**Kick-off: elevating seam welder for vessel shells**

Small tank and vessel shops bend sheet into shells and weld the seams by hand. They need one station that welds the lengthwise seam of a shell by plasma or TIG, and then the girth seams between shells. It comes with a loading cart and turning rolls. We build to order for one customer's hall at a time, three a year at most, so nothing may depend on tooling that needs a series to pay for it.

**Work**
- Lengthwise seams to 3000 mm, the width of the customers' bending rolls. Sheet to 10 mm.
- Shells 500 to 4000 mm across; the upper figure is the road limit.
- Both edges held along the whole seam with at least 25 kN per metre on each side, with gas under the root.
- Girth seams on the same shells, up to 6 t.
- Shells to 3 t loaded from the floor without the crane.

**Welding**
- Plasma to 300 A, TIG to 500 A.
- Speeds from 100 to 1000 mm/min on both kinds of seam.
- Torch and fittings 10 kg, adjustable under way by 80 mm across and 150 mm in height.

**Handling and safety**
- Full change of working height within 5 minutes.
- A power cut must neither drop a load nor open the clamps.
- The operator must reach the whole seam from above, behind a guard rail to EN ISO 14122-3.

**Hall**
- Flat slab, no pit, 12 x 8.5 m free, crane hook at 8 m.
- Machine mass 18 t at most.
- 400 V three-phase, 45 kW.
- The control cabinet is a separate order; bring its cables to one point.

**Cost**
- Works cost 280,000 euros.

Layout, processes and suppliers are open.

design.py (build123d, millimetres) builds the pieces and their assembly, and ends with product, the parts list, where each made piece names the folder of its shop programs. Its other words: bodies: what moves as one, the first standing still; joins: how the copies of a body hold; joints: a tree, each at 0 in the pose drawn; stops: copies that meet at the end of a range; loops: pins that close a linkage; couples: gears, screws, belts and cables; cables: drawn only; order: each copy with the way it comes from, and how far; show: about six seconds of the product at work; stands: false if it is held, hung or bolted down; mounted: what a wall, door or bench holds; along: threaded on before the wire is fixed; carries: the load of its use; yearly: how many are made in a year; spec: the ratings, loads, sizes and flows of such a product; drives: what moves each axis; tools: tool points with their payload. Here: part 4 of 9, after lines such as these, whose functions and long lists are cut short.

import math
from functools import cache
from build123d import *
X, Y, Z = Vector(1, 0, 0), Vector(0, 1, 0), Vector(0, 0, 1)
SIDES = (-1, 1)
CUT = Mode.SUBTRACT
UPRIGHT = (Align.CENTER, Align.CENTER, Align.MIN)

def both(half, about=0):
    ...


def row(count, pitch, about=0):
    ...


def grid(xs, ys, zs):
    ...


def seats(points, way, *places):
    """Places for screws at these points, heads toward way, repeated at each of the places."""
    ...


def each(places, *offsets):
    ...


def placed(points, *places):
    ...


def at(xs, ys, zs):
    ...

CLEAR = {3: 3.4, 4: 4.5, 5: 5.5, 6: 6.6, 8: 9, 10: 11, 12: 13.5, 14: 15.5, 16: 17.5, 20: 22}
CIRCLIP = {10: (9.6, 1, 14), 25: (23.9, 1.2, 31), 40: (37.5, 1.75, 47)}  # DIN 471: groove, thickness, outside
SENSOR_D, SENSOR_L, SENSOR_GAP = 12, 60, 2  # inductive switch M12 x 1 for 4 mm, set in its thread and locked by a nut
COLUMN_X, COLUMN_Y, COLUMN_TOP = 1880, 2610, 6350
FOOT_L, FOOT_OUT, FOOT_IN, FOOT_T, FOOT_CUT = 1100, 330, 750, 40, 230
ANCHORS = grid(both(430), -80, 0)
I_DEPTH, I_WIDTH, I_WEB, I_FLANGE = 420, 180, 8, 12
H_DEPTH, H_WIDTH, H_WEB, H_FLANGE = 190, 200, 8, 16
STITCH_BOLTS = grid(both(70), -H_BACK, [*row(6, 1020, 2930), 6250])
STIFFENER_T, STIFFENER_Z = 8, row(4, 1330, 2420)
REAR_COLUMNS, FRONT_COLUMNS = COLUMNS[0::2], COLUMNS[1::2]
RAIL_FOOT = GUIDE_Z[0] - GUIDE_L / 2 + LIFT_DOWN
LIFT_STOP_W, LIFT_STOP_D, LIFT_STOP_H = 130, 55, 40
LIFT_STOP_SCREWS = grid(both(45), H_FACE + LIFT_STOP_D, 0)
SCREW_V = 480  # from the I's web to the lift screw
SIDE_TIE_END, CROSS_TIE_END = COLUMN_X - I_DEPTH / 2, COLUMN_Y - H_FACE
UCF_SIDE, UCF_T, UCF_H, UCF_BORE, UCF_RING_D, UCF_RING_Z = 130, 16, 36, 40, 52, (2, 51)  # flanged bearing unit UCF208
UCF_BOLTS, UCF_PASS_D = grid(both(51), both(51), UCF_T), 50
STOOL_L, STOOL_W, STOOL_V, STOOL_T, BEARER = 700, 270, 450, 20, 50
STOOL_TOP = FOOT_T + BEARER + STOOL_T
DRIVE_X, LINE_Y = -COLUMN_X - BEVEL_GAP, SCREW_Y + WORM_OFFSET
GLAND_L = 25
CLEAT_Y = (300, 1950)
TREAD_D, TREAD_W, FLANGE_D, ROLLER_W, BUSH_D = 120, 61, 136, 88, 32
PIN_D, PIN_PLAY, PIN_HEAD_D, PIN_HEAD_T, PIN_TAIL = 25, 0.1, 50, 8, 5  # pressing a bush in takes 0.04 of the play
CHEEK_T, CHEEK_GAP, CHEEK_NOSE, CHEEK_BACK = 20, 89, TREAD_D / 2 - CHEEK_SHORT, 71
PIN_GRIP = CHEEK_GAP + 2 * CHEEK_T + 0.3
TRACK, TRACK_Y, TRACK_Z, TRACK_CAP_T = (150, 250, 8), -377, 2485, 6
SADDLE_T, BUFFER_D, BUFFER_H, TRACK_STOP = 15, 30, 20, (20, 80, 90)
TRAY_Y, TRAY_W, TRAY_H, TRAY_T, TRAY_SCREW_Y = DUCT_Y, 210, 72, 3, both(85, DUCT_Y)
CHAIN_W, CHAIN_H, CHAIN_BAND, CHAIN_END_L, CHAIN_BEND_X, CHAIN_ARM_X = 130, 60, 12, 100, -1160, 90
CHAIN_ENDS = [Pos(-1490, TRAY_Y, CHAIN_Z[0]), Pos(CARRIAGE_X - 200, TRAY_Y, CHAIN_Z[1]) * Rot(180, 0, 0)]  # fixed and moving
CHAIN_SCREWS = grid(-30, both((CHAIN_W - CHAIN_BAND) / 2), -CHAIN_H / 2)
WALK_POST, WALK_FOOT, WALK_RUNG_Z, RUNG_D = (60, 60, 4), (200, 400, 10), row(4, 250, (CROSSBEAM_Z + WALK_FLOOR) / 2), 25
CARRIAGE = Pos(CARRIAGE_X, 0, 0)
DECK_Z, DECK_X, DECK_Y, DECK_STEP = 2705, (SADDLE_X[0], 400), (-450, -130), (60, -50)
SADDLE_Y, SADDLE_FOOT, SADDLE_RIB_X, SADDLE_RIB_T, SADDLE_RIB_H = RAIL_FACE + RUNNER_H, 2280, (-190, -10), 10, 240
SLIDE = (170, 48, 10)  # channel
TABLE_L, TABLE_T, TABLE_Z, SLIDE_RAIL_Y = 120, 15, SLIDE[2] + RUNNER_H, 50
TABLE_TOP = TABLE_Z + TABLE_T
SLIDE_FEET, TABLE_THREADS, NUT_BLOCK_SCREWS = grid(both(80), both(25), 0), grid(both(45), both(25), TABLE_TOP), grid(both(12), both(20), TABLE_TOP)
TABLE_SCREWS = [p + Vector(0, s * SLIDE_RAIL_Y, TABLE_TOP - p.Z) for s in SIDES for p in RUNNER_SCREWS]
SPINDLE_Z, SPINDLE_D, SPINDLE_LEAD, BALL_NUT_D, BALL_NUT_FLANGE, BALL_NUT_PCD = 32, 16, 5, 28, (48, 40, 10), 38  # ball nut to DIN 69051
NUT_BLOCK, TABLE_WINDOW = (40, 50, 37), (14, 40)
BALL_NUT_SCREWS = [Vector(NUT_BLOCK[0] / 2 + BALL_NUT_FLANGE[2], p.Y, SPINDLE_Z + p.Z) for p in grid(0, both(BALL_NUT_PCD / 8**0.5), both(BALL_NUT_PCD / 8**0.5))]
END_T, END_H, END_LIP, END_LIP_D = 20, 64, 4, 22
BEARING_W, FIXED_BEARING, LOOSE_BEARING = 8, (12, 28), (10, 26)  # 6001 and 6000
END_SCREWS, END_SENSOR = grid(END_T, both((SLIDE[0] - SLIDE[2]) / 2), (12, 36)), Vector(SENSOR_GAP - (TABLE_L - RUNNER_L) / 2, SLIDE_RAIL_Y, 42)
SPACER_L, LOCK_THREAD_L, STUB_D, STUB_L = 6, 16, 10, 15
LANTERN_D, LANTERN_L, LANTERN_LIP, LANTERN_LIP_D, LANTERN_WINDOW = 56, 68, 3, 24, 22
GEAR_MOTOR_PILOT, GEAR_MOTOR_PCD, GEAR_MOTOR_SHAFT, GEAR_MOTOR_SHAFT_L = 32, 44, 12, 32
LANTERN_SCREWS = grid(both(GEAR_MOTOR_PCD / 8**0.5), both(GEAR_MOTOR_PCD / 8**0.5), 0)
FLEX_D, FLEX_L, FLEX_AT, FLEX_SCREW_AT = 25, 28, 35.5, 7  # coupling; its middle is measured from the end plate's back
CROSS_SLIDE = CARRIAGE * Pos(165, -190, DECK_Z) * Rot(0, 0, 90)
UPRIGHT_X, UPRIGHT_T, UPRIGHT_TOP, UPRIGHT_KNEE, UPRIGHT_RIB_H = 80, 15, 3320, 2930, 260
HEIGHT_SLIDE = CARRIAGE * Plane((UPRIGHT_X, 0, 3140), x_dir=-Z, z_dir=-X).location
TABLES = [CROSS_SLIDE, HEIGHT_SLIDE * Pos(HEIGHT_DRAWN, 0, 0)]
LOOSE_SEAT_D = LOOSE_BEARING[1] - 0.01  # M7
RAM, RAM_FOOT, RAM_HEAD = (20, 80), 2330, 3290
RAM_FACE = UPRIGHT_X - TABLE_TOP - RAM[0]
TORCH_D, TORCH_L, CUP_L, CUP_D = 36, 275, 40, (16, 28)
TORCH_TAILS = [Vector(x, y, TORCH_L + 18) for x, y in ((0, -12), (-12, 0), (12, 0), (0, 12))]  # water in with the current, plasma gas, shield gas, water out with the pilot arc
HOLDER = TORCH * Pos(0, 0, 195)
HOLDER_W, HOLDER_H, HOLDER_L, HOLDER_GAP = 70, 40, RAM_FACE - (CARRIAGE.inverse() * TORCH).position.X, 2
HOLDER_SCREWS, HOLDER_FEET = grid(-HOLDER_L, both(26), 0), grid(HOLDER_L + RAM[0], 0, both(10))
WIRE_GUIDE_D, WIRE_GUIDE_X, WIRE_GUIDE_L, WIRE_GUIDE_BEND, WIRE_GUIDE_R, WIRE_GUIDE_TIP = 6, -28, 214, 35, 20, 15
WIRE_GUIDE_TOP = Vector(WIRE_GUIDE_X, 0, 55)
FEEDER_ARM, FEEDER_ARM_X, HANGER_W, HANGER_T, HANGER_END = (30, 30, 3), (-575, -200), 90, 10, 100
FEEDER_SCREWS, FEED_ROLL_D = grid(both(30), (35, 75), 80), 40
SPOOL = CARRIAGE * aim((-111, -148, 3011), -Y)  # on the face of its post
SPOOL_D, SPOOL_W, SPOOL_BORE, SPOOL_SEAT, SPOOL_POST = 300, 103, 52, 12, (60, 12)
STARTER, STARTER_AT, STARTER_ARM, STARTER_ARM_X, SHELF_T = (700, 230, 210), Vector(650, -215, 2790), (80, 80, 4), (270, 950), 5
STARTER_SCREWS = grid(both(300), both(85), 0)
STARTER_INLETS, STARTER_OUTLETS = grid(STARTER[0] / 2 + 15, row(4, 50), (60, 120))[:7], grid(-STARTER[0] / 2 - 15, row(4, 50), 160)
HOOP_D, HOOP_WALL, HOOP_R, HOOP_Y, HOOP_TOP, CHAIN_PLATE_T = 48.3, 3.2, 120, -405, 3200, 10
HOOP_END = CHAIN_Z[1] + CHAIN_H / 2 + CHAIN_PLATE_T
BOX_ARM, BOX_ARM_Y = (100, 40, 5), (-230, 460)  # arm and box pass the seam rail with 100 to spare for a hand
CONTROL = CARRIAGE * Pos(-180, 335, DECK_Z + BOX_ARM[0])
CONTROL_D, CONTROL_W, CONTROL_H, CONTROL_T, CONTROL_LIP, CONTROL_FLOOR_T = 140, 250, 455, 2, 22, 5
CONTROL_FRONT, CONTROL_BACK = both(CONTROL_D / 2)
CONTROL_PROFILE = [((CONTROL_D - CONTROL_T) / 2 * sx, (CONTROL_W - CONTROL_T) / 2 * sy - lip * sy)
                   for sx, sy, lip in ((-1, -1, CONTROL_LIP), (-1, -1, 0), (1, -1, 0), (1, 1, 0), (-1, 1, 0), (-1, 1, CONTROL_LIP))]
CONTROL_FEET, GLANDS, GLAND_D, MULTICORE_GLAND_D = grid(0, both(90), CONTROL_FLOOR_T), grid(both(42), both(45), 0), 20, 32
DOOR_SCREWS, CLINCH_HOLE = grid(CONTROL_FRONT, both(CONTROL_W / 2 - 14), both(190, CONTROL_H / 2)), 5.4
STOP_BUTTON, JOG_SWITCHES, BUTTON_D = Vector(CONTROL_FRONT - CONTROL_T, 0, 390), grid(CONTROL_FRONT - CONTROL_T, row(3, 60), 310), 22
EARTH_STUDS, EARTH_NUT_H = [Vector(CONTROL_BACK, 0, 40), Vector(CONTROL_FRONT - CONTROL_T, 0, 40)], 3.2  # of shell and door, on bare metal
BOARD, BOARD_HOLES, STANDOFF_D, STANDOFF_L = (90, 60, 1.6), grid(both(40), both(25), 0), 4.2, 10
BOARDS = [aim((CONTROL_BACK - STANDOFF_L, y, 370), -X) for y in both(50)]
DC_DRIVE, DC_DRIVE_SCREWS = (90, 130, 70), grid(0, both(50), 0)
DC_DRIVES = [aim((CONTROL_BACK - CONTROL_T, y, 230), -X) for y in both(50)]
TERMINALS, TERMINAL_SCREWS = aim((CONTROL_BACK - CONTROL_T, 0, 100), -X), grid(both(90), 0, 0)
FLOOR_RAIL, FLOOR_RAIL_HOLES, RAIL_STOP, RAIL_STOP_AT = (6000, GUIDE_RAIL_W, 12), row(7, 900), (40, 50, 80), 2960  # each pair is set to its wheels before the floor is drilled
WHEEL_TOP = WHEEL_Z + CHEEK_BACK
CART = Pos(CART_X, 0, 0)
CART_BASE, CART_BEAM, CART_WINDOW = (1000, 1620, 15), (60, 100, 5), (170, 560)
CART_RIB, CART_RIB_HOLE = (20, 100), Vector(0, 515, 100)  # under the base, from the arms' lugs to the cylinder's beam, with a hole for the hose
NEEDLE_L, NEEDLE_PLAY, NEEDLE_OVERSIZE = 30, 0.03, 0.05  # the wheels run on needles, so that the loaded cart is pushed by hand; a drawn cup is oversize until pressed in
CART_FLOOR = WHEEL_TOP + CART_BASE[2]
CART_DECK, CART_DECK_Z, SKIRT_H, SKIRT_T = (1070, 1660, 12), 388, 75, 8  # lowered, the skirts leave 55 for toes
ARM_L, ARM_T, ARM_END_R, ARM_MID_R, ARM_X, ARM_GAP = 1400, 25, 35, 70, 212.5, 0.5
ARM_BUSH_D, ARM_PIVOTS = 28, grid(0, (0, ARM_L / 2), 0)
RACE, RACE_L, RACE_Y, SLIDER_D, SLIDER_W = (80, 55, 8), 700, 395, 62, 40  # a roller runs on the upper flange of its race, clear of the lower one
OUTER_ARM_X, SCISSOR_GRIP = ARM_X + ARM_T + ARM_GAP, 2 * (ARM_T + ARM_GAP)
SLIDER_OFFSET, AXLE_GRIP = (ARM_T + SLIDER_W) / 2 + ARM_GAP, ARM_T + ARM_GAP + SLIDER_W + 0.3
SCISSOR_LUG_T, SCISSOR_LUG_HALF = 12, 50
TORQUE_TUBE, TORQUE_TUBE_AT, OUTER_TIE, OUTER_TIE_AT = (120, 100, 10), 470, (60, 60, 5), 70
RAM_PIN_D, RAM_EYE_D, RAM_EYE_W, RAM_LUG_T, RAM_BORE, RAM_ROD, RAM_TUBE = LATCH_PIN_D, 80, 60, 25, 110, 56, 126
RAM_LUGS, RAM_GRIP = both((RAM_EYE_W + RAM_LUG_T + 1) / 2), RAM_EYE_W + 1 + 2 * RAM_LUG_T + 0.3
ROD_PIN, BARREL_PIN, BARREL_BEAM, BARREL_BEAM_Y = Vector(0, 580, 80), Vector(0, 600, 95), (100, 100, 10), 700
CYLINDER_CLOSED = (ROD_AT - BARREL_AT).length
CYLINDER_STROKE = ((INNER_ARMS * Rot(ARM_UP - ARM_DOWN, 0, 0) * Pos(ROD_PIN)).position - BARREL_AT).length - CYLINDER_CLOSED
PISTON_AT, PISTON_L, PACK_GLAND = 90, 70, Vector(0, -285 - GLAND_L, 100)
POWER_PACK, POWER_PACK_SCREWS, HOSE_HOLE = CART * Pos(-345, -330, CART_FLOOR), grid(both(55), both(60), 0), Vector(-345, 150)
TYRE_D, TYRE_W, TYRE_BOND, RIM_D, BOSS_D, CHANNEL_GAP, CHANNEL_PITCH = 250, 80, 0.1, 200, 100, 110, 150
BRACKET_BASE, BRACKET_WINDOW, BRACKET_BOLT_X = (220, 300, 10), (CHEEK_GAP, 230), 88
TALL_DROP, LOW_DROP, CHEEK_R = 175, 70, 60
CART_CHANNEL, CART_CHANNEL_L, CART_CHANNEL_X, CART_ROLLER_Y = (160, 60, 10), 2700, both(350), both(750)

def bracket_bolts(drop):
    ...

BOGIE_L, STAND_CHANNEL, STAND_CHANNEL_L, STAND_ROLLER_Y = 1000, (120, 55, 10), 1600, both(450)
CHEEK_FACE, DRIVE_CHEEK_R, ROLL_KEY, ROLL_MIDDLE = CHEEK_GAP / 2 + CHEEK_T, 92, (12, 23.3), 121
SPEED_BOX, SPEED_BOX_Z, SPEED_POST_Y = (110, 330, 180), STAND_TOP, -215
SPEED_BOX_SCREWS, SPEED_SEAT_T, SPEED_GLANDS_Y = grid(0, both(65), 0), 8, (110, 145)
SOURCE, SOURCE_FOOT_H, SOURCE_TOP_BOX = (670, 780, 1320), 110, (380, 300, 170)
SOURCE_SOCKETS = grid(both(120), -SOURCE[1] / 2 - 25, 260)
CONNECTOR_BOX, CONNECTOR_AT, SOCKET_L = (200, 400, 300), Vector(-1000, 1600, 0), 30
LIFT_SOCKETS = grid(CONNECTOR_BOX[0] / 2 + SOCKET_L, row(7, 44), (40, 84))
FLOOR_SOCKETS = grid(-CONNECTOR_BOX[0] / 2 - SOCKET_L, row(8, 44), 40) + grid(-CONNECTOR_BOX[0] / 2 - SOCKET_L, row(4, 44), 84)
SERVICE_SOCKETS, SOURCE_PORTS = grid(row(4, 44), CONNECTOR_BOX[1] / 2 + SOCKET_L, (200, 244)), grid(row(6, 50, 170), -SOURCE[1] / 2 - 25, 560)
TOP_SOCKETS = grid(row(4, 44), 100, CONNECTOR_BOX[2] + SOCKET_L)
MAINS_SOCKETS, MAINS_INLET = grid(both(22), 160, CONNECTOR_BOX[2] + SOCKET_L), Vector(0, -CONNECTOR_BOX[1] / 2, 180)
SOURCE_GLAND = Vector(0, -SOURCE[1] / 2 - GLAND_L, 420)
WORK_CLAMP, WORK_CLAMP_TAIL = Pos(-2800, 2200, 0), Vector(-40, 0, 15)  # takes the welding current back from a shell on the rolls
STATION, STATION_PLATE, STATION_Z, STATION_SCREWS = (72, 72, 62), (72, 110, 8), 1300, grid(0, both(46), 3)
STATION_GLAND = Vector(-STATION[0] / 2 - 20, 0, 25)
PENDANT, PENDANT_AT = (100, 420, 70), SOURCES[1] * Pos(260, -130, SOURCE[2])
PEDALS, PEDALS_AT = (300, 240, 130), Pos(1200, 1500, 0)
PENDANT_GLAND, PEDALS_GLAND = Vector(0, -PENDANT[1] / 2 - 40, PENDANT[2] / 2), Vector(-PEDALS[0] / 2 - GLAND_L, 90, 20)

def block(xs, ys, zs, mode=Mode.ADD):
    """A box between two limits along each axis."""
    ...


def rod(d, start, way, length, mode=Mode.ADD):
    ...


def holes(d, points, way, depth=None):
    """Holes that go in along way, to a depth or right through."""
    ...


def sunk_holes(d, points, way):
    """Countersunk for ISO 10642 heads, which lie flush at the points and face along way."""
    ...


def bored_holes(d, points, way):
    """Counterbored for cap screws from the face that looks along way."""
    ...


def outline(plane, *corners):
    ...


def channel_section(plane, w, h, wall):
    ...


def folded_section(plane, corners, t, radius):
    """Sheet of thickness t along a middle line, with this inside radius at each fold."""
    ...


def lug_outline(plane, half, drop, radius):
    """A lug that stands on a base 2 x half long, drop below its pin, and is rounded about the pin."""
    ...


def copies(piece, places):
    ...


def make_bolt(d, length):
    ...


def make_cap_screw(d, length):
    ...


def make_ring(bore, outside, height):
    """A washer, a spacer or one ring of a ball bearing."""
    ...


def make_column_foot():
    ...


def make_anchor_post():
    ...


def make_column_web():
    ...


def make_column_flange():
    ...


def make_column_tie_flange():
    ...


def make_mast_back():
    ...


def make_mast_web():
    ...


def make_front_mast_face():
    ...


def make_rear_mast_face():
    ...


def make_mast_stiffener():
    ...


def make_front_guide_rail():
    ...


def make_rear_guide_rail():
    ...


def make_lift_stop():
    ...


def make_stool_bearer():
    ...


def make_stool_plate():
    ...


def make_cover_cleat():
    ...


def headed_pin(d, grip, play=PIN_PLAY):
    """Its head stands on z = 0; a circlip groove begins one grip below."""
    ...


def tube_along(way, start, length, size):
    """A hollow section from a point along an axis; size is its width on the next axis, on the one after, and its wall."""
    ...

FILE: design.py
def end_plate():
    block((0, END_T), both(SLIDE[0] / 2), (0, END_H))
    holes(CLEAR[5], END_SCREWS, X)
    holes(SENSOR_D, [END_SENSOR], X)


def make_drive_end():
    with BuildPart() as plate:
        end_plate()
        holes(END_LIP_D, [(0, 0, SPINDLE_Z)], X)
        holes(FIXED_BEARING[1], [(END_T, 0, SPINDLE_Z)], -X, 2 * BEARING_W)
        bored_holes(5, [(0, p.X, SPINDLE_Z + p.Y) for p in LANTERN_SCREWS], -X)
    return plate.part


def make_tail_end():
    with BuildPart() as plate:
        end_plate()
        holes(LOOSE_SEAT_D, [(0, 0, SPINDLE_Z)], X)
    return plate.part


def make_ball_screw(stroke):
    """Its origin lies on the inner face of the drive end; the thread runs down z."""
    tail = -TABLE_L - stroke - END_LIP
    groove, thickness, _ = CIRCLIP[LOOSE_BEARING[0]]
    with BuildPart() as screw:
        rod(SPINDLE_D, (0, 0, END_LIP), -Z, END_LIP - tail)
        rod(FIXED_BEARING[0], (0, 0, END_LIP), Z, 2 * BEARING_W + 4 + LOCK_THREAD_L)
        rod(STUB_D, (0, 0, END_T + 4 + LOCK_THREAD_L), Z, STUB_L)
        rod(LOOSE_BEARING[0], (0, 0, tail), -Z, BEARING_W)
        rod(groove, (0, 0, tail - BEARING_W), -Z, thickness + 0.1)
        rod(LOOSE_BEARING[0], (0, 0, tail - BEARING_W - thickness - 0.1), -Z, 2)
    return screw.part


@cache
def make_ball_nut():
    half = NUT_BLOCK[0] / 2
    with BuildPart() as nut:
        rod(BALL_NUT_FLANGE[0], (half, 0, SPINDLE_Z), X, BALL_NUT_FLANGE[2])
        block(both(2 * half), both(BALL_NUT_FLANGE[0]), both(BALL_NUT_FLANGE[1] / 2, SPINDLE_Z), Mode.INTERSECT)
        rod(BALL_NUT_D - 0.02, (-half, 0, SPINDLE_Z), X, 2 * half)
        holes(SPINDLE_D + 0.2, [(0, 0, SPINDLE_Z)], X)
        holes(CLEAR[5], BALL_NUT_SCREWS, -X, BALL_NUT_FLANGE[2])
    return nut.part


def make_nut_block():
    with BuildPart() as housing:
        block(both(NUT_BLOCK[0] / 2), both(NUT_BLOCK[1] / 2), (TABLE_Z - NUT_BLOCK[2], TABLE_Z))
        holes(BALL_NUT_D, [(0, 0, SPINDLE_Z)], X)
        holes(5, [p - X * BALL_NUT_FLANGE[2] for p in BALL_NUT_SCREWS], -X, 13)
        holes(5, [p - Z * TABLE_T for p in NUT_BLOCK_SCREWS], -Z, 15)
    return housing.part


def make_slide_table():
    with BuildPart() as table:
        block(both(TABLE_L / 2), both(SLIDE[0] / 2), (TABLE_Z, TABLE_TOP))
        with BuildSketch(Plane.XY.offset(TABLE_TOP)):
            with Locations(((NUT_BLOCK[0] + BALL_NUT_FLANGE[2]) / 2 + 1, 0)):
                SlotOverall(TABLE_WINDOW[1], TABLE_WINDOW[0], rotation=90)  # for the nut's flange
        extrude(amount=-TABLE_T, mode=CUT)
        bored_holes(6, TABLE_SCREWS, Z)
        bored_holes(5, NUT_BLOCK_SCREWS, Z)
        holes(8, TABLE_THREADS, Z)
    return table.part


def make_bearing_spacer():
    return make_ring(FIXED_BEARING[0] + 0.1, SPINDLE_D, SPACER_L)


def make_motor_lantern():
    """Its lip holds the outer rings of the bearings; the window reaches the coupling's screws."""
    with BuildPart() as lantern:
        Cylinder(LANTERN_D / 2, LANTERN_L, align=UPRIGHT)
        Hole(LANTERN_LIP_D / 2)
        holes(GEAR_MOTOR_PILOT, [(0, 0, LANTERN_L)], -Z, LANTERN_L - LANTERN_LIP)
        holes(6, LANTERN_SCREWS, Z)
        holes(LANTERN_WINDOW, [(0, 0, FLEX_AT)], Y, LANTERN_D)
    return lantern.part


@cache
def make_flexible_coupling():
    with BuildPart() as coupling:
        Cylinder(FLEX_D / 2, FLEX_L)
        Cylinder(FLEX_D, 4, mode=CUT)
        Cylinder(FLEX_D / 2 - 3, 4)  # bellows
        Hole(STUB_D / 2)
        holes(GEAR_MOTOR_SHAFT, [(0, 0, 0)], Z, FLEX_L)
        holes(4, grid(0, 0, both(FLEX_SCREW_AT)), Y, FLEX_D)
    return coupling.part


@cache
def make_slide_motor():
    with BuildPart() as motor:
        rod(GEAR_MOTOR_PILOT - 0.03, (0, 0, 0), -Z, 4)
        rod(LANTERN_D, (0, 0, 0), Z, 50)  # planetary gears
        rod(52, (0, 0, 50), Z, 92)
        rod(LANTERN_D, (0, 0, 142), Z, 30)  # brake and encoder
        fillet(motor.edges().sort_by(Axis.Z)[-1], 4)
        rod(GEAR_MOTOR_SHAFT + 0.1, (0, 0, -4), Z, 28, CUT)
        rod(26.2, (0, 0, 13.9), Z, 10.2, CUT)
        holes(5, LANTERN_SCREWS, Z, 10)
    return motor.part


@cache
def make_slide_motor_shaft():
    with BuildPart() as shaft:
        rod(GEAR_MOTOR_SHAFT, (0, 0, 14), -Z, GEAR_MOTOR_SHAFT_L + 14)
        rod(26, (0, 0, 14), Z, 10)  # planet carrier
    return shaft.part


def make_upright_foot():
    with BuildPart() as foot:
        block(both(TABLE_L / 2), both(SLIDE[0] / 2), (TABLE_TOP, TABLE_TOP + UPRIGHT_T))
        holes(CLEAR[8], TABLE_THREADS, Z)
    return foot.part


def make_upright():
    foot, heel, half = DECK_Z + TABLE_TOP + UPRIGHT_T, CROSS_SLIDE.position.Y - TABLE_L / 2, SLIDE[0] / 2
    with BuildPart() as plate:
        corners = (heel, foot), (0, foot), (half, UPRIGHT_KNEE), (half, UPRIGHT_TOP), (-half, UPRIGHT_TOP), (heel, UPRIGHT_KNEE)
        extrude(outline(Plane.YZ.offset(UPRIGHT_X), *corners), amount=UPRIGHT_T, dir=X)
        holes(CLEAR[8], placed(SLIDE_FEET, CARRIAGE.inverse() * HEIGHT_SLIDE), X)
    return plate.part


def make_upright_rib():
    root, toe = SLIDE[0] / 2 - UPRIGHT_T, -SLIDE[0] / 2
    with BuildPart() as rib:
        corners = (root, 0), (toe, 0), (toe, 15), (root - 15, UPRIGHT_RIB_H), (root, UPRIGHT_RIB_H)
        extrude(outline(Plane.YZ, *corners), amount=SADDLE_RIB_T / 2, both=True)
    return rib.part


# Ram and torch
def make_ram():
    with BuildPart() as ram:
        block((RAM_FACE, RAM_FACE + RAM[0]), both(RAM[1] / 2), (RAM_FOOT, RAM_HEAD))
        holes(CLEAR[8], placed(TABLE_THREADS, CARRIAGE.inverse() * TABLES[1]), X)
        holes(CLEAR[6], placed(HOLDER_FEET, CARRIAGE.inverse() * HOLDER), X)
    return ram.part


def holder_half(side):
    block((side * HOLDER_GAP / 2, side * HOLDER_L), both(HOLDER_W / 2), both(HOLDER_H / 2))
    holes(TORCH_D, [(0, 0, 0)], Z)


def make_torch_seat():
    with BuildPart() as seat:
        holder_half(1)
        holes(6, HOLDER_SCREWS, X)
        holes(6, [p - X * RAM[0] for p in HOLDER_FEET], -X, 19)
    return seat.part


def make_torch_cap():
    with BuildPart() as cap:
        holder_half(-1)
        holes(CLEAR[6], HOLDER_SCREWS, X)
        holes(WIRE_GUIDE_D, [(WIRE_GUIDE_X, 0, 0)], Z)
        holes(5, [(WIRE_GUIDE_X, 0, 0)], -X, HOLDER_L)
    return cap.part


def make_torch_body():
    with BuildPart() as body:
        rod(TORCH_D, (0, 0, CUP_L), Z, TORCH_L - CUP_L)
        chamfer(body.edges().filter_by(GeomType.CIRCLE), 2)
        rod(24, (0, 0, CUP_L), -Z, 12)  # thread for the cup
        rod(16, (0, 0, TORCH_L), Z, 30)  # cap over the collet
        for tail in TORCH_TAILS:
            rod(7, tail, -Z, tail.Z - TORCH_L)
        rod(10, (0, 0, CUP_L - 12), Z, 10, CUT)
        rod(3.2, (0, 0, 0), Z, 160, CUT)
    return body.part


def make_torch_electrode():
    with BuildPart() as electrode:
        with Locations((0, 0, 4)):
            Cone(0.3, 1.6, 6, align=UPRIGHT)
        rod(3.2, (0, 0, 10), Z, 150)
    return electrode.part


def make_torch_nozzle():
    with BuildPart() as nozzle:
        Cone(4, 8, 14, align=UPRIGHT)
        rod(16, (0, 0, 14), Z, CUP_L - 26)
        rod(10, (0, 0, CUP_L - 12), Z, 9)
        rod(6, (0, 0, 3), Z, CUP_L, CUT)
        Hole(1.25)
    return nozzle.part


def make_torch_cup():
    with BuildPart() as cup:
        half = (CUP_D[0] / 2 - 2, 2), (CUP_D[0] / 2, 2), (CUP_D[1] / 2, 22), (CUP_D[1] / 2, CUP_L), (12, CUP_L), (12, 22)
        revolve(outline(Plane.XZ, *half), axis=Axis.Z)
    return cup.part


def make_wire_guide():
    with BuildPart() as guide:
        with BuildLine(Plane.XZ) as path:
            leg = Line((WIRE_GUIDE_X, WIRE_GUIDE_TOP.Z), (WIRE_GUIDE_X, WIRE_GUIDE_TOP.Z - WIRE_GUIDE_L))
            bend = JernArc(leg @ 1, leg % 1, WIRE_GUIDE_R, WIRE_GUIDE_BEND)
            PolarLine(bend @ 1, WIRE_GUIDE_TIP, WIRE_GUIDE_BEND - 90)
        with BuildSketch(Plane(WIRE_GUIDE_TOP)):
            Circle(WIRE_GUIDE_D / 2)
            Circle(WIRE_GUIDE_D / 2 - 2, mode=CUT)
        sweep(path=path.line)
    return guide.part


# Wire feed
def make_feeder_arm():
    with BuildPart() as arm:
        tube_along(X, (FEEDER_ARM_X[0], SADDLE_Y + SADDLE_T + FEEDER_ARM[0] / 2, SADDLE_FOOT + FEEDER_ARM[1] / 2), FEEDER_ARM_X[1] - FEEDER_ARM_X[0], FEEDER_ARM)
    return arm.part


def make_feeder_hanger():
    top = FEEDER_SCREWS[0].Z
    with BuildPart() as plate:
        block(both(HANGER_W / 2), (SADDLE_Y + SADDLE_T, HANGER_END), (top, top + HANGER_T))
        holes(CLEAR[6], FEEDER_SCREWS, Z)
    return plate.part


def make_wire_feeder():
    wire, top = FEED_ROLL_D / 2 + 0.6, FEEDER_SCREWS[0].Z
    with BuildPart() as feeder:
        block(both(45), (20, 90), (-45, top))  # worm gearbox
        rod(64, (-45, 55, 35), -X, 135)
        rod(44, (-180, 55, 35), -X, 25)  # tachometer
        block(both(70), (8, 20), (-60, 72))  # insulated feed plate
        for s in SIDES:
            block(both(14, s * 56), (-10, 8), both(12, wire))  # inlet and outlet
        rod(34, (0, 8, wire + 17.6), -Y, 14)  # pressure roll, on its lever
        block((-62, 62), (-12, 8), (52, 68))
        rod(8, (56, 0, 60), -Z, 125)
        rod(26, (56, 0, -60), -Z, 30)  # knob that sets the pressure
        rod(2, (-70, 0, wire), X, 30, CUT)
        rod(12.1, (0, 8, 0), Y, 60, CUT)
        rod(50.2, (0, 44.9, 0), Y, 15.2, CUT)
        holes(6, FEEDER_SCREWS, -Z, 12)
    return feeder.part


def make_feed_roll():
    with BuildPart() as roll:
        rod(FEED_ROLL_D, (0, -6, 0), Y, 12)
        rod(22, (0, -6, 0), -Y, 10)  # its nut
        rod(12, (0, 6, 0), Y, 60)
        rod(50, (0, 45, 0), Y, 15)  # worm wheel
    return roll.part


def make_spool_post():
    axis = (CARRIAGE.inverse() * SPOOL).position
    with BuildPart() as post:
        block(both(SPOOL_POST[0] / 2, axis.X), (axis.Y, axis.Y + SPOOL_POST[1]), (DECK_Z, axis.Z + 40))
        holes(12, [axis], Y)
    return post.part


def make_spool_spindle():
    with BuildPart() as spindle:
        rod(12, (0, 0, 0), -Z, SPOOL_POST[1])
        rod(24, (0, 0, 0), Z, SPOOL_W)
        rod(36, (0, 0, SPOOL_W - 12), Z, 12)  # drag brake
    return spindle.part


def make_spool_hub():
    with BuildPart() as hub:
        rod(110, (0, 0, 3), Z, SPOOL_SEAT - 3)
        rod(SPOOL_BORE - 1, (0, 0, SPOOL_SEAT), Z, SPOOL_W - 2)
        rod(48, (0, 0, SPOOL_SEAT), Z, SPOOL_W + 18)
        rod(24.2, (0, 0, 0), Z, SPOOL_W, CUT)
        rod(36.2, (0, 0, SPOOL_W - 12.05), Z, 12.1, CUT)
    return hub.part


def make_spool_nut():
    with BuildPart() as nut:
        Cylinder(45, 16, align=UPRIGHT)
        Hole(24)
        with PolarLocations(50, 8):
            Hole(10)
    return nut.part


def make_wire_spool():
    with BuildPart() as spool:
        Cylinder(SPOOL_D / 2, SPOOL_W, align=UPRIGHT)
        rod(SPOOL_D, (0, 0, 5), Z, SPOOL_W - 10, CUT)
        rod(SPOOL_D - 30, (0, 0, 5), Z, SPOOL_W - 10)  # the wire
        with BuildSketch() as hollow:
            Circle(SPOOL_D / 3 + 5)
            Circle(SPOOL_BORE / 2 + 8, mode=CUT)
            with PolarLocations(0, 3):
                Rectangle(SPOOL_D, 6, mode=CUT)
        extrude(hollow.sketch, amount=SPOOL_W, mode=CUT)
        Hole(SPOOL_BORE / 2)
    return spool.part


# Boxes on the carriage
def make_starter_arm():
    with BuildPart() as arm:
        tube_along(X, (STARTER_ARM_X[0], STARTER_AT.Y, DECK_Z + STARTER_ARM[1] / 2), STARTER_ARM_X[1] - STARTER_ARM_X[0], STARTER_ARM)
    return arm.part


def make_starter_shelf():
    with BuildPart() as shelf:
        block(both(STARTER[0] / 2), both(STARTER[1] / 2), (-SHELF_T, 0))
        holes(CLEAR[6], STARTER_SCREWS, Z)
    return shelf.part


def make_arc_starter():
    with BuildPart() as case:
        Box(*STARTER, align=UPRIGHT)
        fillet(case.edges().filter_by(Axis.X).group_by(Axis.Z)[-1], 8)
        for x in row(9, 60):
            block(both(6, x), (-STARTER[1] / 2, 3 - STARTER[1] / 2), (40, 130), CUT)  # louvres
        for points, way in ((STARTER_INLETS, -X), (STARTER_OUTLETS, X)):
            for p in points:
                rod(26, p, way, 15)
        holes(6, STARTER_SCREWS, Z, 14)
    return case.part


def make_cable_hoop():
    with BuildPart() as hoop:
        with BuildLine(Plane.YZ) as path:
            FilletPolyline((HOOP_Y, DECK_Z), (HOOP_Y, HOOP_TOP), (TRAY_Y, HOOP_TOP), (TRAY_Y, HOOP_END), radius=HOOP_R)
        with BuildSketch(Plane((0, HOOP_Y, DECK_Z))):
            Circle(HOOP_D / 2)
            Circle(HOOP_D / 2 - HOOP_WALL, mode=CUT)
        sweep(path=path.line)
    return hoop.part


def make_chain_plate():
    bracket = CARRIAGE.inverse() * CHAIN_ENDS[1]
    with BuildPart() as plate:
        block((bracket.position.X - CHAIN_END_L / 2, CHAIN_ARM_X + HOOP_D), both(CHAIN_W / 2 + 5, TRAY_Y), (HOOP_END - CHAIN_PLATE_T, HOOP_END))
        holes(CLEAR[6], placed(CHAIN_SCREWS, bracket), Z)
    return plate.part


def make_control_arm():
    middle = (CARRIAGE.inverse() * CONTROL).position
    with BuildPart() as arm:
        tube_along(Y, (middle.X, BOX_ARM_Y[0], DECK_Z + BOX_ARM[0] / 2), BOX_ARM_Y[1] - BOX_ARM_Y[0], BOX_ARM)
        holes(5, [middle + Y * p.Y for p in CONTROL_FEET], -Z, BOX_ARM[2])
    return arm.part


def control_plan():
    with BuildSketch() as plan:
        RectangleRounded(CONTROL_D, CONTROL_W, 2 * CONTROL_T)
    return plan.sketch


def make_control_floor():
    with BuildPart() as floor:
        extrude(control_plan(), amount=CONTROL_FLOOR_T)
        holes(CLEAR[5], CONTROL_FEET, Z)
        holes(MULTICORE_GLAND_D, GLANDS[:1], Z)
        holes(GLAND_D, GLANDS[1:], Z)
    return floor.part


def make_control_roof():
    with BuildPart() as roof:
        extrude(control_plan(), amount=CONTROL_T)
    return roof.part


def make_control_shell():
    with BuildPart() as shell:
        extrude(folded_section(Plane.XY.offset(CONTROL_FLOOR_T), CONTROL_PROFILE, CONTROL_T, CONTROL_T), amount=CONTROL_H - CONTROL_FLOOR_T - CONTROL_T, dir=Z)
        holes(CLINCH_HOLE, DOOR_SCREWS, X, CONTROL_T)
        holes(STANDOFF_D, placed(BOARD_HOLES, *BOARDS), X, STANDOFF_L)
        holes(CLEAR[4], placed(DC_DRIVE_SCREWS, *DC_DRIVES) + placed(TERMINAL_SCREWS, TERMINALS), X, CONTROL_T)
        holes(CLEAR[4], EARTH_STUDS[:1], -X, CONTROL_T)
    return shell.part


def make_control_door():
    with BuildPart() as door:
        with BuildSketch(Plane.YZ.offset(CONTROL_FRONT)):
            with Locations((0, CONTROL_H / 2)):
                RectangleRounded(CONTROL_W - 2 * CONTROL_T, CONTROL_H, 2 * CONTROL_T)
        extrude(amount=-CONTROL_T)
        holes(CLEAR[4], DOOR_SCREWS + EARTH_STUDS[1:], X)
        holes(BUTTON_D + 0.3, [STOP_BUTTON, *JOG_SWITCHES], X)
    return door.part


@cache
def make_clinch_nut():
    with BuildPart() as nut:
        Cylinder(3.95, 2, align=UPRIGHT)
        rod(CLINCH_HOLE, (0, 0, 0), -Z, 0.9)
        Hole(2)
    return nut.part


@cache
def make_gland(d, bore):
    flats = d + 4
    with BuildPart() as gland:
        with BuildSketch():
            RegularPolygon(flats / 2, 6, major_radius=False)
        extrude(amount=5)
        rod(flats, (0, 0, 5), Z, 22)
        fillet(gland.edges().sort_by(Axis.Z)[-1], 4)
        rod(d, (0, 0, 0), -Z, 9)
        Hole(bore / 2)
    return gland.part


def make_slide_drive_board():
    with BuildPart() as board:
        Box(*BOARD, align=UPRIGHT)
        holes(3.2, BOARD_HOLES, Z)
    return board.part


def make_dc_drive():
    with BuildPart() as drive:
        Box(*DC_DRIVE, align=UPRIGHT)
        for x in row(7, 10):
            block(both(2, x), both(45), (DC_DRIVE[2] - 15, DC_DRIVE[2]), CUT)  # fins
        holes(4, DC_DRIVE_SCREWS, Z, 10)
    return drive.part

def make_terminal_row():
    with BuildPart() as terminals:
        block(both(100), both(17.5), (0, 10))
        for x in row(40, 4.2):
            block(both(1.8, x), both(22), (8, 45))
        holes(4, TERMINAL_SCREWS, Z)
    return terminals.part


def panel_control():
    """Collar, threaded neck and contacts of a 22 mm control."""
    rod(29.5, (0, 0, 0), Z, 11)
    rod(BUTTON_D, (0, 0, 0), -Z, 13)
    block(both(7), both(7), (-45, -13))


def make_stop_button():
    with BuildPart() as button:
        panel_control()
        rod(18, (0, 0, 11), Z, 10)
        rod(40, (0, 0, 20), Z, 19)
        fillet(button.edges().sort_by(Axis.Z)[-1], 8)
    return button.part


def make_jog_switch():
    with BuildPart() as switch:
        panel_control()
        block(both(4), both(14), (11, 27))
    return switch.part


# Floor rails
def make_floor_rail():
    with BuildPart() as rail:
        Box(*FLOOR_RAIL, align=UPRIGHT)
        sunk_holes(10, grid(FLOOR_RAIL_HOLES, 0, FLOOR_RAIL[2]), Z)
    return rail.part


def make_rail_stop():
    with BuildPart() as bar:
        block((RAIL_STOP_AT, RAIL_STOP_AT + RAIL_STOP[0]), both(RAIL_STOP[1] / 2), (FLOOR_RAIL[2], FLOOR_RAIL[2] + RAIL_STOP[2]))
    return bar.part


# Scissor cart
def make_cart_base():
    with BuildPart() as plate:
        block(both(CART_BASE[0] / 2), both(CART_BASE[1] / 2), (WHEEL_TOP, CART_FLOOR))
        with BuildSketch(Plane.XY.offset(CART_FLOOR)):
            with Locations((0, BARREL_BEAM_Y - BARREL_BEAM[0] / 2 - CART_WINDOW[1] / 2)):
                RectangleRounded(*CART_WINDOW, 20)
        extrude(amount=-CART_BASE[2], mode=CUT)
        holes(CLEAR[8], placed(POWER_PACK_SCREWS, CART.inverse() * POWER_PACK), Z)
        holes(40, [HOSE_HOLE], Z)
    return plate.part


def make_cart_rib():
    with BuildPart() as rib:
        block(both(CART_RIB[0] / 2), (-CART_BASE[1] / 2, BARREL_BEAM_Y - BARREL_BEAM[0] / 2), (WHEEL_TOP - CART_RIB[1], WHEEL_TOP))
        holes(40, [CART_RIB_HOLE], X)
    return rib.part


def make_wheel_pin():
    return headed_pin(PIN_D, PIN_GRIP, NEEDLE_PLAY)


def make_cart_side_beam():
    with BuildPart() as beam:
        tube_along(Y, (0, -CART_BASE[1] / 2, CART_FLOOR + CART_BEAM[1] / 2), CART_BASE[1], (CART_BEAM[1], CART_BEAM[0], CART_BEAM[2]))
    return beam.part


def make_cart_end_beam():
    length = CART_BASE[0] - 2 * CART_BEAM[0]
    with BuildPart() as beam:
        tube_along(X, (-length / 2, 0, CART_FLOOR + CART_BEAM[1] / 2), length, CART_BEAM)
    return beam.part


def make_barrel_beam():
    length = CART_BASE[0] / 2
    with BuildPart() as beam:
        tube_along(X, (-length / 2, BARREL_BEAM_Y, WHEEL_TOP - BARREL_BEAM[1] / 2), length, BARREL_BEAM)
    return beam.part


def make_barrel_lug():
    with BuildPart() as lug:
        extrude(lug_outline(Plane(BARREL_PIN, x_dir=Z, z_dir=X), 46, BARREL_BEAM_Y - BARREL_BEAM[0] / 2 - BARREL_PIN.Y, 42), amount=RAM_LUG_T / 2, both=True)
        holes(RAM_PIN_D, [BARREL_PIN], X)
    return lug.part


@cache
def make_scissor_lug():
    with BuildPart() as lug:
        extrude(lug_outline(Plane.YZ, SCISSOR_LUG_HALF, RACE[0] / 2, ARM_END_R - 3), amount=SCISSOR_LUG_T / 2, both=True)
        holes(PIN_D, [(0, 0, 0)], X)
    return lug.part


def make_scissor_race():
    """A channel that is open toward +x."""
    with BuildPart() as race:
        extrude(channel_section(Plane.ZX, *RACE), amount=RACE_L / 2, both=True)
    return race.part


def make_scissor_arm():
    lean = math.asin((ARM_MID_R - ARM_END_R) / (ARM_L / 2))
    y, z = -ARM_END_R * math.sin(lean), ARM_END_R * math.cos(lean)
    with BuildPart() as arm:
        with BuildSketch(Plane.YZ):
            with BuildLine():
                for s in SIDES:
                    Polyline((y, s * z), (ARM_L / 2, s * ARM_MID_R), (ARM_L - y, s * z))
                ThreePointArc((y, -z), (-ARM_END_R, 0), (y, z))
                ThreePointArc((ARM_L - y, -z), (ARM_L + ARM_END_R, 0), (ARM_L - y, z))
            make_face()
        extrude(amount=ARM_T / 2, both=True)
        holes(ARM_BUSH_D, ARM_PIVOTS, X)
        holes(PIN_D, [Y * ARM_L], X)
    return arm.part


def make_torque_tube():
    half = ARM_X - ARM_T / 2
    with BuildPart() as tube:
        tube_along(X, (-half, TORQUE_TUBE_AT, 0), 2 * half, TORQUE_TUBE)
    return tube.part


def make_outer_tie():
    half = OUTER_ARM_X - ARM_T / 2
    with BuildPart() as tube:
        tube_along(X, (-half, OUTER_TIE_AT + OUTER_TIE[0], 0), 2 * half, OUTER_TIE)
    return tube.part


def make_rod_lug():
    back, face = both(TORQUE_TUBE[0] / 2, TORQUE_TUBE_AT)
    low, top = both(TORQUE_TUBE[1] / 2)
    r, y, z = RAM_EYE_D / 2, ROD_PIN.Y, ROD_PIN.Z
    with BuildPart() as lug:
        with BuildSketch(Plane.YZ):
            with BuildLine():
                Polyline((y, z + r), (y - 25, z + r), (back + 20, z), (back + 20, top), (face, top), (face, low + 20), (y - 10, low + 20), (y + r, z - 25), (y + r, z))
                RadiusArc((y + r, z), (y, z + r), -r)
            make_face()
        extrude(amount=RAM_LUG_T / 2, both=True)
        holes(RAM_PIN_D, [ROD_PIN], X)
    return lug.part


@cache
def make_scissor_pin():
    return headed_pin(PIN_D, SCISSOR_GRIP - 0.1)


def make_cylinder_pin():
    return headed_pin(RAM_PIN_D, RAM_GRIP)


def make_scissor_axle():
    return headed_pin(PIN_D, AXLE_GRIP)


def make_scissor_roller():
    with BuildPart() as roller:
        Cylinder(SLIDER_D / 2, SLIDER_W)
        Hole(ARM_BUSH_D / 2)
        chamfer(roller.edges().filter_by(GeomType.CIRCLE), 0.5)
    return roller.part


def cylinder_eye(z, way):
    rod(RAM_EYE_D, (-RAM_EYE_W / 2, 0, z), X, RAM_EYE_W)
    block(both(RAM_EYE_W / 2), both(25), (z, z + way * 60))
    holes(RAM_PIN_D + 0.1, [(0, 0, z)], X)


def make_cylinder_barrel():
    front = CYLINDER_CLOSED - 95
    with BuildPart() as barrel:
        rod(RAM_TUBE, (0, 0, 60), Z, front - 60)
        chamfer(barrel.edges().filter_by(GeomType.CIRCLE), 2)
        rod(30, (0, 0, PISTON_AT), -X, RAM_TUBE / 2 + 14)  # port with burst valve
        cylinder_eye(0, 1)
        rod(RAM_BORE, (0, 0, PISTON_AT), Z, PISTON_L + CYLINDER_STROKE, CUT)
        rod(RAM_ROD + 0.1, (0, 0, PISTON_AT), Z, front, CUT)
    return barrel.part


def make_cylinder_rod():
    with BuildPart() as ram:
        rod(RAM_BORE - 0.1, (0, 0, PISTON_AT), Z, PISTON_L)
        rod(RAM_ROD, (0, 0, PISTON_AT), Z, CYLINDER_CLOSED - PISTON_AT - 55)
        cylinder_eye(CYLINDER_CLOSED, -1)
    return ram.part


def make_power_pack():
    with BuildPart() as pack:
        block(both(70), both(75), (0, 15))
        block(both(65), both(35), (0, 150))  # pump and valves
        rod(140, (0, -35, 100), -Y, 250)  # motor
        rod(24, PACK_GLAND, Y, GLAND_L)
        block(both(80), (35, 365), (15, 170))  # tank
        rod(30, (0, 0, 150), Z, 40)
        holes(8, POWER_PACK_SCREWS, Z, 15)
    return pack.part


def make_cart_deck():
    with BuildPart() as plate:
        block(both(CART_DECK[0] / 2), both(CART_DECK[1] / 2), (CART_DECK_Z, CART_DECK_Z + CART_DECK[2]))
    return plate.part


def make_side_skirt():
    with BuildPart() as flat:
        block(both(SKIRT_T / 2), both(CART_DECK[1] / 2), (CART_DECK_Z - SKIRT_H, CART_DECK_Z))
    return flat.part


def make_end_skirt():
    with BuildPart() as flat:
        block(both(CART_DECK[0] / 2 - SKIRT_T), both(SKIRT_T / 2), (CART_DECK_Z - SKIRT_H, CART_DECK_Z))
    return flat.part


# Rollers for the work
def roller_channel(size, length):
    """Its back lies on x = 0; the brackets are moved from hole to hole to suit the shell."""
    count = 2 * int(length / CHANNEL_PITCH / 2)
    with BuildPart() as channel:
        extrude(channel_section(Plane.ZX, *size), amount=length / 2, both=True)
        holes(10, grid(BRACKET_BOLT_X - CHANNEL_GAP / 2, row(count, CHANNEL_PITCH), size[0] / 2), -Z, size[2])
    return channel.part


def make_cart_channel():
    return roller_channel(CART_CHANNEL, CART_CHANNEL_L)


@cache
def make_bracket_base():
    with BuildPart() as base:
        block(both(BRACKET_BASE[0] / 2), (-BRACKET_BASE[2], 0), both(BRACKET_BASE[1] / 2))
        block(both(BRACKET_WINDOW[0] / 2), (-BRACKET_BASE[2], 0), both(BRACKET_WINDOW[1] / 2), CUT)
        holes(CLEAR[10], bracket_bolts(0), Y)
    return base.part


def bracket_cheek(drop, radius):
    extrude(lug_outline(Plane((0, 0, 0), x_dir=-Z, z_dir=X), BRACKET_BASE[1] / 2, drop, radius), amount=CHEEK_T / 2, both=True)


def make_tall_cheek():
    with BuildPart() as cheek:
        bracket_cheek(TALL_DROP, CHEEK_R + 30)
        holes(PIN_D, [(0, 0, 0)], X)
    return cheek.part


def work_roller(bore):
    Cylinder(RIM_D / 2, TYRE_W)
    chamfer(edges().filter_by(GeomType.CIRCLE), 1)
    Cylinder(BOSS_D / 2, ROLLER_W)
    Hole(bore / 2)
    chamfer(edges().filter_by(GeomType.CIRCLE).group_by(SortBy.RADIUS)[0], 1)


@cache
def make_roller_tyre():
    with BuildPart() as tyre:
        Cylinder(TYRE_D / 2, TYRE_W)
        fillet(tyre.edges().filter_by(GeomType.CIRCLE), 5)
        Hole(RIM_D / 2 + TYRE_BOND)
    return tyre.part


@cache
def make_work_roller():
    with BuildPart() as roller:
        work_roller(BUSH_D)
    return roller.part


# Turning rolls
def make_bogie():
    length = BOGIE_L - 2 * TRACK_CAP_T
    with BuildPart() as tube:
        tube_along(X, (-length / 2, 0, 0), length, TRACK)
    return tube.part


def make_stand_channel():
    return roller_channel(STAND_CHANNEL, STAND_CHANNEL_L)


@cache
def make_low_cheek():
    with BuildPart() as cheek:
        bracket_cheek(LOW_DROP, CHEEK_R)
        holes(PIN_D, [(0, 0, 0)], X)
    return cheek.part


def make_drive_cheek():
    with BuildPart() as cheek:
        bracket_cheek(LOW_DROP, DRIVE_CHEEK_R)
        holes(UCF_PASS_D, [(0, 0, 0)], X)
        holes(14, [(0, p.X, p.Y) for p in UCF_BOLTS], X)
    return cheek.part


def make_driven_roller():
    with BuildPart() as roller:
        work_roller(UCF_BORE)
        block((0, ROLL_KEY[1]), both(ROLL_KEY[0] / 2), both(ROLLER_W), CUT)
    return roller.part


def make_roll_motor():
    """Its flange lies on z = 0 and its motor points along x."""
    middle = ROLL_MIDDLE
    with BuildPart() as motor:
        with BuildSketch():
            RectangleRounded(UCF_SIDE, UCF_SIDE, 14)
        extrude(amount=UCF_T)
        Cylinder(40, middle, align=UPRIGHT)
        rod(170, (0, 0, middle - 45), Z, 90)  # second worm stage
        rod(90, (0, 0, middle + 45), Z, 8)
        rod(66, (85, -95, middle), Y, 190)
        block((100, 195), both(55), both(48, middle))  # first worm stage
        rod(130, (195, 0, middle), X, 12)
        rod(112, (207, 0, middle), X, 190)
        rod(70, (397, 0, middle), X, 50)  # tachometer
        rod(UCF_BORE + 0.1, (0, 0, 0), Z, middle + 30, CUT)
        rod(100.2, (0, 0, middle - 15.1), Z, 30.2, CUT)
        holes(16, UCF_BOLTS, -Z, UCF_T)
    return motor.part


def make_roll_shaft():
    middle = ROLL_MIDDLE
    with BuildPart() as shaft:
        rod(UCF_BORE, (0, 0, middle + 28), -Z, middle + 28 + 2 * CHEEK_FACE + UCF_RING_Z[1] + 4)
        chamfer(shaft.edges().sort_by(Axis.Z)[0], 1)
        rod(100, (0, 0, middle - 15), Z, 30)  # worm wheel
        block((0, ROLL_KEY[1] - 0.3), both(ROLL_KEY[0] / 2), both(40, -CHEEK_FACE))
    return shaft.part


def make_speed_post():
    foot = WHEEL_TOP + TRACK[1] - SPEED_BOX_Z
    with BuildPart() as post:
        tube_along(Z, (0, SPEED_POST_Y, foot), -foot - SPEED_SEAT_T, WALK_POST)
    return post.part


def make_speed_seat():
    with BuildPart() as seat:
        block(both(40), (SPEED_POST_Y - 40, SPEED_BOX_SCREWS[1].Y + 20), (-SPEED_SEAT_T, 0))
        holes(CLEAR[8], SPEED_BOX_SCREWS, Z)
    return seat.part


def make_speed_box():
    with BuildPart() as case:
        Box(*SPEED_BOX, align=UPRIGHT)
        fillet(case.edges().filter_by(Axis.X), 15)
        block((-SPEED_BOX[0] / 2 - 4, 0), both(60), (10, SPEED_BOX[2] - 10))  # lid
        rod(40, (0, SPEED_BOX[1] / 2, SPEED_BOX[2] / 2), Y, 30)  # stop button
        for y in SPEED_GLANDS_Y:
            rod(24, (0, y, 0), -Z, 22)
        holes(8, SPEED_BOX_SCREWS, Z, 15)
    return case.part


# Supply
@cache
def make_power_source():
    w, d, h = SOURCE
    with BuildPart() as case:
        block(both(w / 2), both(d / 2), (SOURCE_FOOT_H, h))
        fillet(case.edges().filter_by(Axis.Z), 15)
        for p in grid(both(w / 2 - 70), both(d / 2 - 80), 0):
            rod(80, p, Z, SOURCE_FOOT_H)
        block(both(SOURCE_TOP_BOX[0] / 2), both(SOURCE_TOP_BOX[1] / 2, -100), (h, h + SOURCE_TOP_BOX[2]))  # gas and sequence module
        block(both(w / 2 - 50), (d / 2 - 20, d / 2), (h - 380, h - 60), CUT)  # panel
        for x in row(4, 120):
            rod(40, (x, d / 2 - 20, h - 300), Y, 18)
        for s in SIDES:
            for z in row(8, 40, 420):
                block((s * (w / 2 - 4), s * w / 2), both(250), both(8, z), CUT)  # louvres
        for p in SOURCE_SOCKETS:
            rod(36, p, Y, 25)
        for p in SOURCE_PORTS:
            rod(24, p, Y, 25)
        rod(40, SOURCE_GLAND, Y, GLAND_L)
    return case.part


def make_connector_box():
    w, d, h = CONNECTOR_BOX
    with BuildPart() as case:
        block(both(w / 2), both(d / 2 + 30), (0, 6))
        Box(w, d, h, align=UPRIGHT)
        block(both(w / 2 - 10), (10 - d / 2, 50), (h, h + 4))  # lid
        for points, way in ((LIFT_SOCKETS, -X), (FLOOR_SOCKETS, X), (SERVICE_SOCKETS, -Y), (TOP_SOCKETS + MAINS_SOCKETS, -Z)):
            for p in points:
                rod(34, p, way, SOCKET_L)
        rod(130, MAINS_INLET, -Y, 100)  # IEC 60309, 125 A
        rod(82, MAINS_INLET - Y * 25, -Y, 75, CUT)
        holes(CLEAR[10], grid(both(85), both(d / 2 + 15), 6), -Z, 6)
    return case.part


def make_work_clamp():
    thickness = 2 * WORK_CLAMP_TAIL.Z
    with BuildPart() as clamp:
        block((0, 130), both(45), (0, thickness))
        block((60, 130), (-25, 20), (0, thickness), CUT)  # throat
        rod(14, (105, -10, thickness / 2), Y, 100)  # screw
        rod(8, (70, 82, thickness / 2), X, 70)
        rod(thickness - 2, WORK_CLAMP_TAIL, X, -WORK_CLAMP_TAIL.X)  # swivel
    return clamp.part


# Controls at floor level
def make_station_plate():
    with BuildPart() as plate:
        block(both(STATION_PLATE[0] / 2), both(STATION_PLATE[1] / 2), (-STATION_PLATE[2], 0))
        holes(5, STATION_SCREWS, Z)
    return plate.part


def make_stop_station():
    with BuildPart() as case:
        Box(*STATION, align=UPRIGHT)
        fillet(case.edges().filter_by(Axis.Z), 6)
        block(both(12), both(STATION_PLATE[1] / 2), (0, STATION_SCREWS[0].Z))
        rod(22, (0, 0, STATION[2]), Z, 14)
        rod(40, (0, 0, STATION[2] + 14), Z, 18)
        rod(20, STATION_GLAND, X, 20)
        holes(CLEAR[5], STATION_SCREWS, Z)
    return case.part


def make_pendant():
    with BuildPart() as case:
        Box(*PENDANT, align=UPRIGHT)
        fillet(case.edges().filter_by(Axis.Z), 15)
        for p in grid(both(22), row(8, 40, 35), PENDANT[2]):
            rod(24, p, Z, 8)
        rod(40, (0, 45 - PENDANT[1] / 2, PENDANT[2]), Z, 28)  # stop button
        rod(28, PENDANT_GLAND, Y, 40)
    return case.part


def make_foot_switch():
    w, d, h = PEDALS
    with BuildPart() as case:
        Box(w, d, h, align=UPRIGHT)
        fillet(case.edges().filter_by(Axis.Y).group_by(Axis.Z)[-1], 20)
        for x in both(w / 4 - 2):
            block(both(w / 4 - 8, x), (-d / 2, d / 2 - 60), (8, h - 8), CUT)  # under the hood
            block(both(40, x), (20 - d / 2, d / 2 - 60), (8, 35))  # pedal
        rod(20, PEDALS_GLAND, X, GLAND_L)
    return case.part


if __name__ == "__main__":
    assembly = Compound(children=[
        # Columns
        *copies(make_column_foot(), REAR_COLUMNS),  # Column foot
        *copies(make_mast_back(), REAR_COLUMNS),  # Mast back
        *copies(make_mast_web(), REAR_COLUMNS),  # Mast web
        *copies(make_rear_mast_face(), REAR_COLUMNS),  # Rear mast face
        *copies(make_mast_stiffener(), each(REAR_COLUMNS, *at(both((H_WIDTH + H_WEB) / 4), 0, STIFFENER_Z))),  # Mast stiffener
        *copies(make_rear_guide_rail(), REAR_COLUMNS),  # Rear guide rail
        *copies(make_column_web(), REAR_COLUMNS),  # Column web
        *copies(make_column_flange(), at(-(COLUMN_X + (I_DEPTH - I_FLANGE) / 2), both(COLUMN_Y), 0)),  # Column flange
        *copies(make_column_tie_flange(), at(-(SIDE_TIE_END + I_FLANGE / 2), both(COLUMN_Y), 0)),  # Column tie flange
        *copies(make_bolt(16, 25), seats(STITCH_BOLTS, -Y, *REAR_COLUMNS)),  # Bolt M16x25
        *copies(make_anchor_post(), each(REAR_COLUMNS, *[Pos(p + Z * FOOT_T) for p in ANCHORS])),  # Anchor post
        *copies(make_stool_bearer(), each(REAR_COLUMNS, *at(0, both((STOOL_W - BEARER) / 2, STOOL_V), FOOT_T))),  # Stool bearer
        *copies(make_stool_plate(), each(REAR_COLUMNS, Pos(0, SCREW_V, STOOL_TOP))),  # Stool plate
        *copies(make_cover_cleat(), at(DRIVE_X, both(CLEAT_Y[1]), FOOT_T)),  # Cover cleat
        *copies(make_lift_stop(), each(REAR_COLUMNS, Pos(0, 0, RAIL_FOOT - LIFT_STOP_H / 2))),  # Lift stop
        *copies(make_cap_screw(12, 70), seats(LIFT_STOP_SCREWS, Y, *each(REAR_COLUMNS, Pos(0, 0, RAIL_FOOT - LIFT_STOP_H / 2)))),  # Cap screw M12x70
        *copies(make_column_foot(), FRONT_COLUMNS),  # Column foot
        *copies(make_mast_back(), FRONT_COLUMNS),  # Mast back
        *copies(make_mast_web(), FRONT_COLUMNS),  # Mast web
        *copies(make_front_mast_face(), FRONT_COLUMNS),  # Front mast face
        *copies(make_mast_stiffener(), each(FRONT_COLUMNS, *at(both((H_WIDTH + H_WEB) / 4), 0, STIFFENER_Z))),  # Mast stiffener
        *copies(make_front_guide_rail(), FRONT_COLUMNS),  # Front guide rail
        *copies(make_column_web(), FRONT_COLUMNS),  # Column web
        *copies(make_column_flange(), at((COLUMN_X + (I_DEPTH - I_FLANGE) / 2), both(COLUMN_Y), 0)),  # Column flange
        *copies(make_column_tie_flange(), at((SIDE_TIE_END + I_FLANGE / 2), both(COLUMN_Y), 0)),  # Column tie flange
        *copies(make_bolt(16, 25), seats(STITCH_BOLTS, -Y, *FRONT_COLUMNS)),  # Bolt M16x25
        *copies(make_anchor_post(), each(FRONT_COLUMNS, *[Pos(p + Z * FOOT_T) for p in ANCHORS])),  # Anchor post
        *copies(make_stool_bearer(), each(FRONT_COLUMNS, *at(0, both((STOOL_W - BEARER) / 2, STOOL_V), FOOT_T))),  # Stool bearer
        *copies(make_stool_plate(), each(FRONT_COLUMNS, Pos(0, SCREW_V, STOOL_TOP))),  # Stool plate
        *copies(make_lift_stop(), each(FRONT_COLUMNS, Pos(0, 0, RAIL_FOOT - LIFT_STOP_H / 2))),  # Lift stop
        *copies(make_cap_screw(12, 70), seats(LIFT_STOP_SCREWS, Y, *each(FRONT_COLUMNS, Pos(0, 0, RAIL_FOOT - LIFT_STOP_H / 2)))),  # Cap screw M12x70
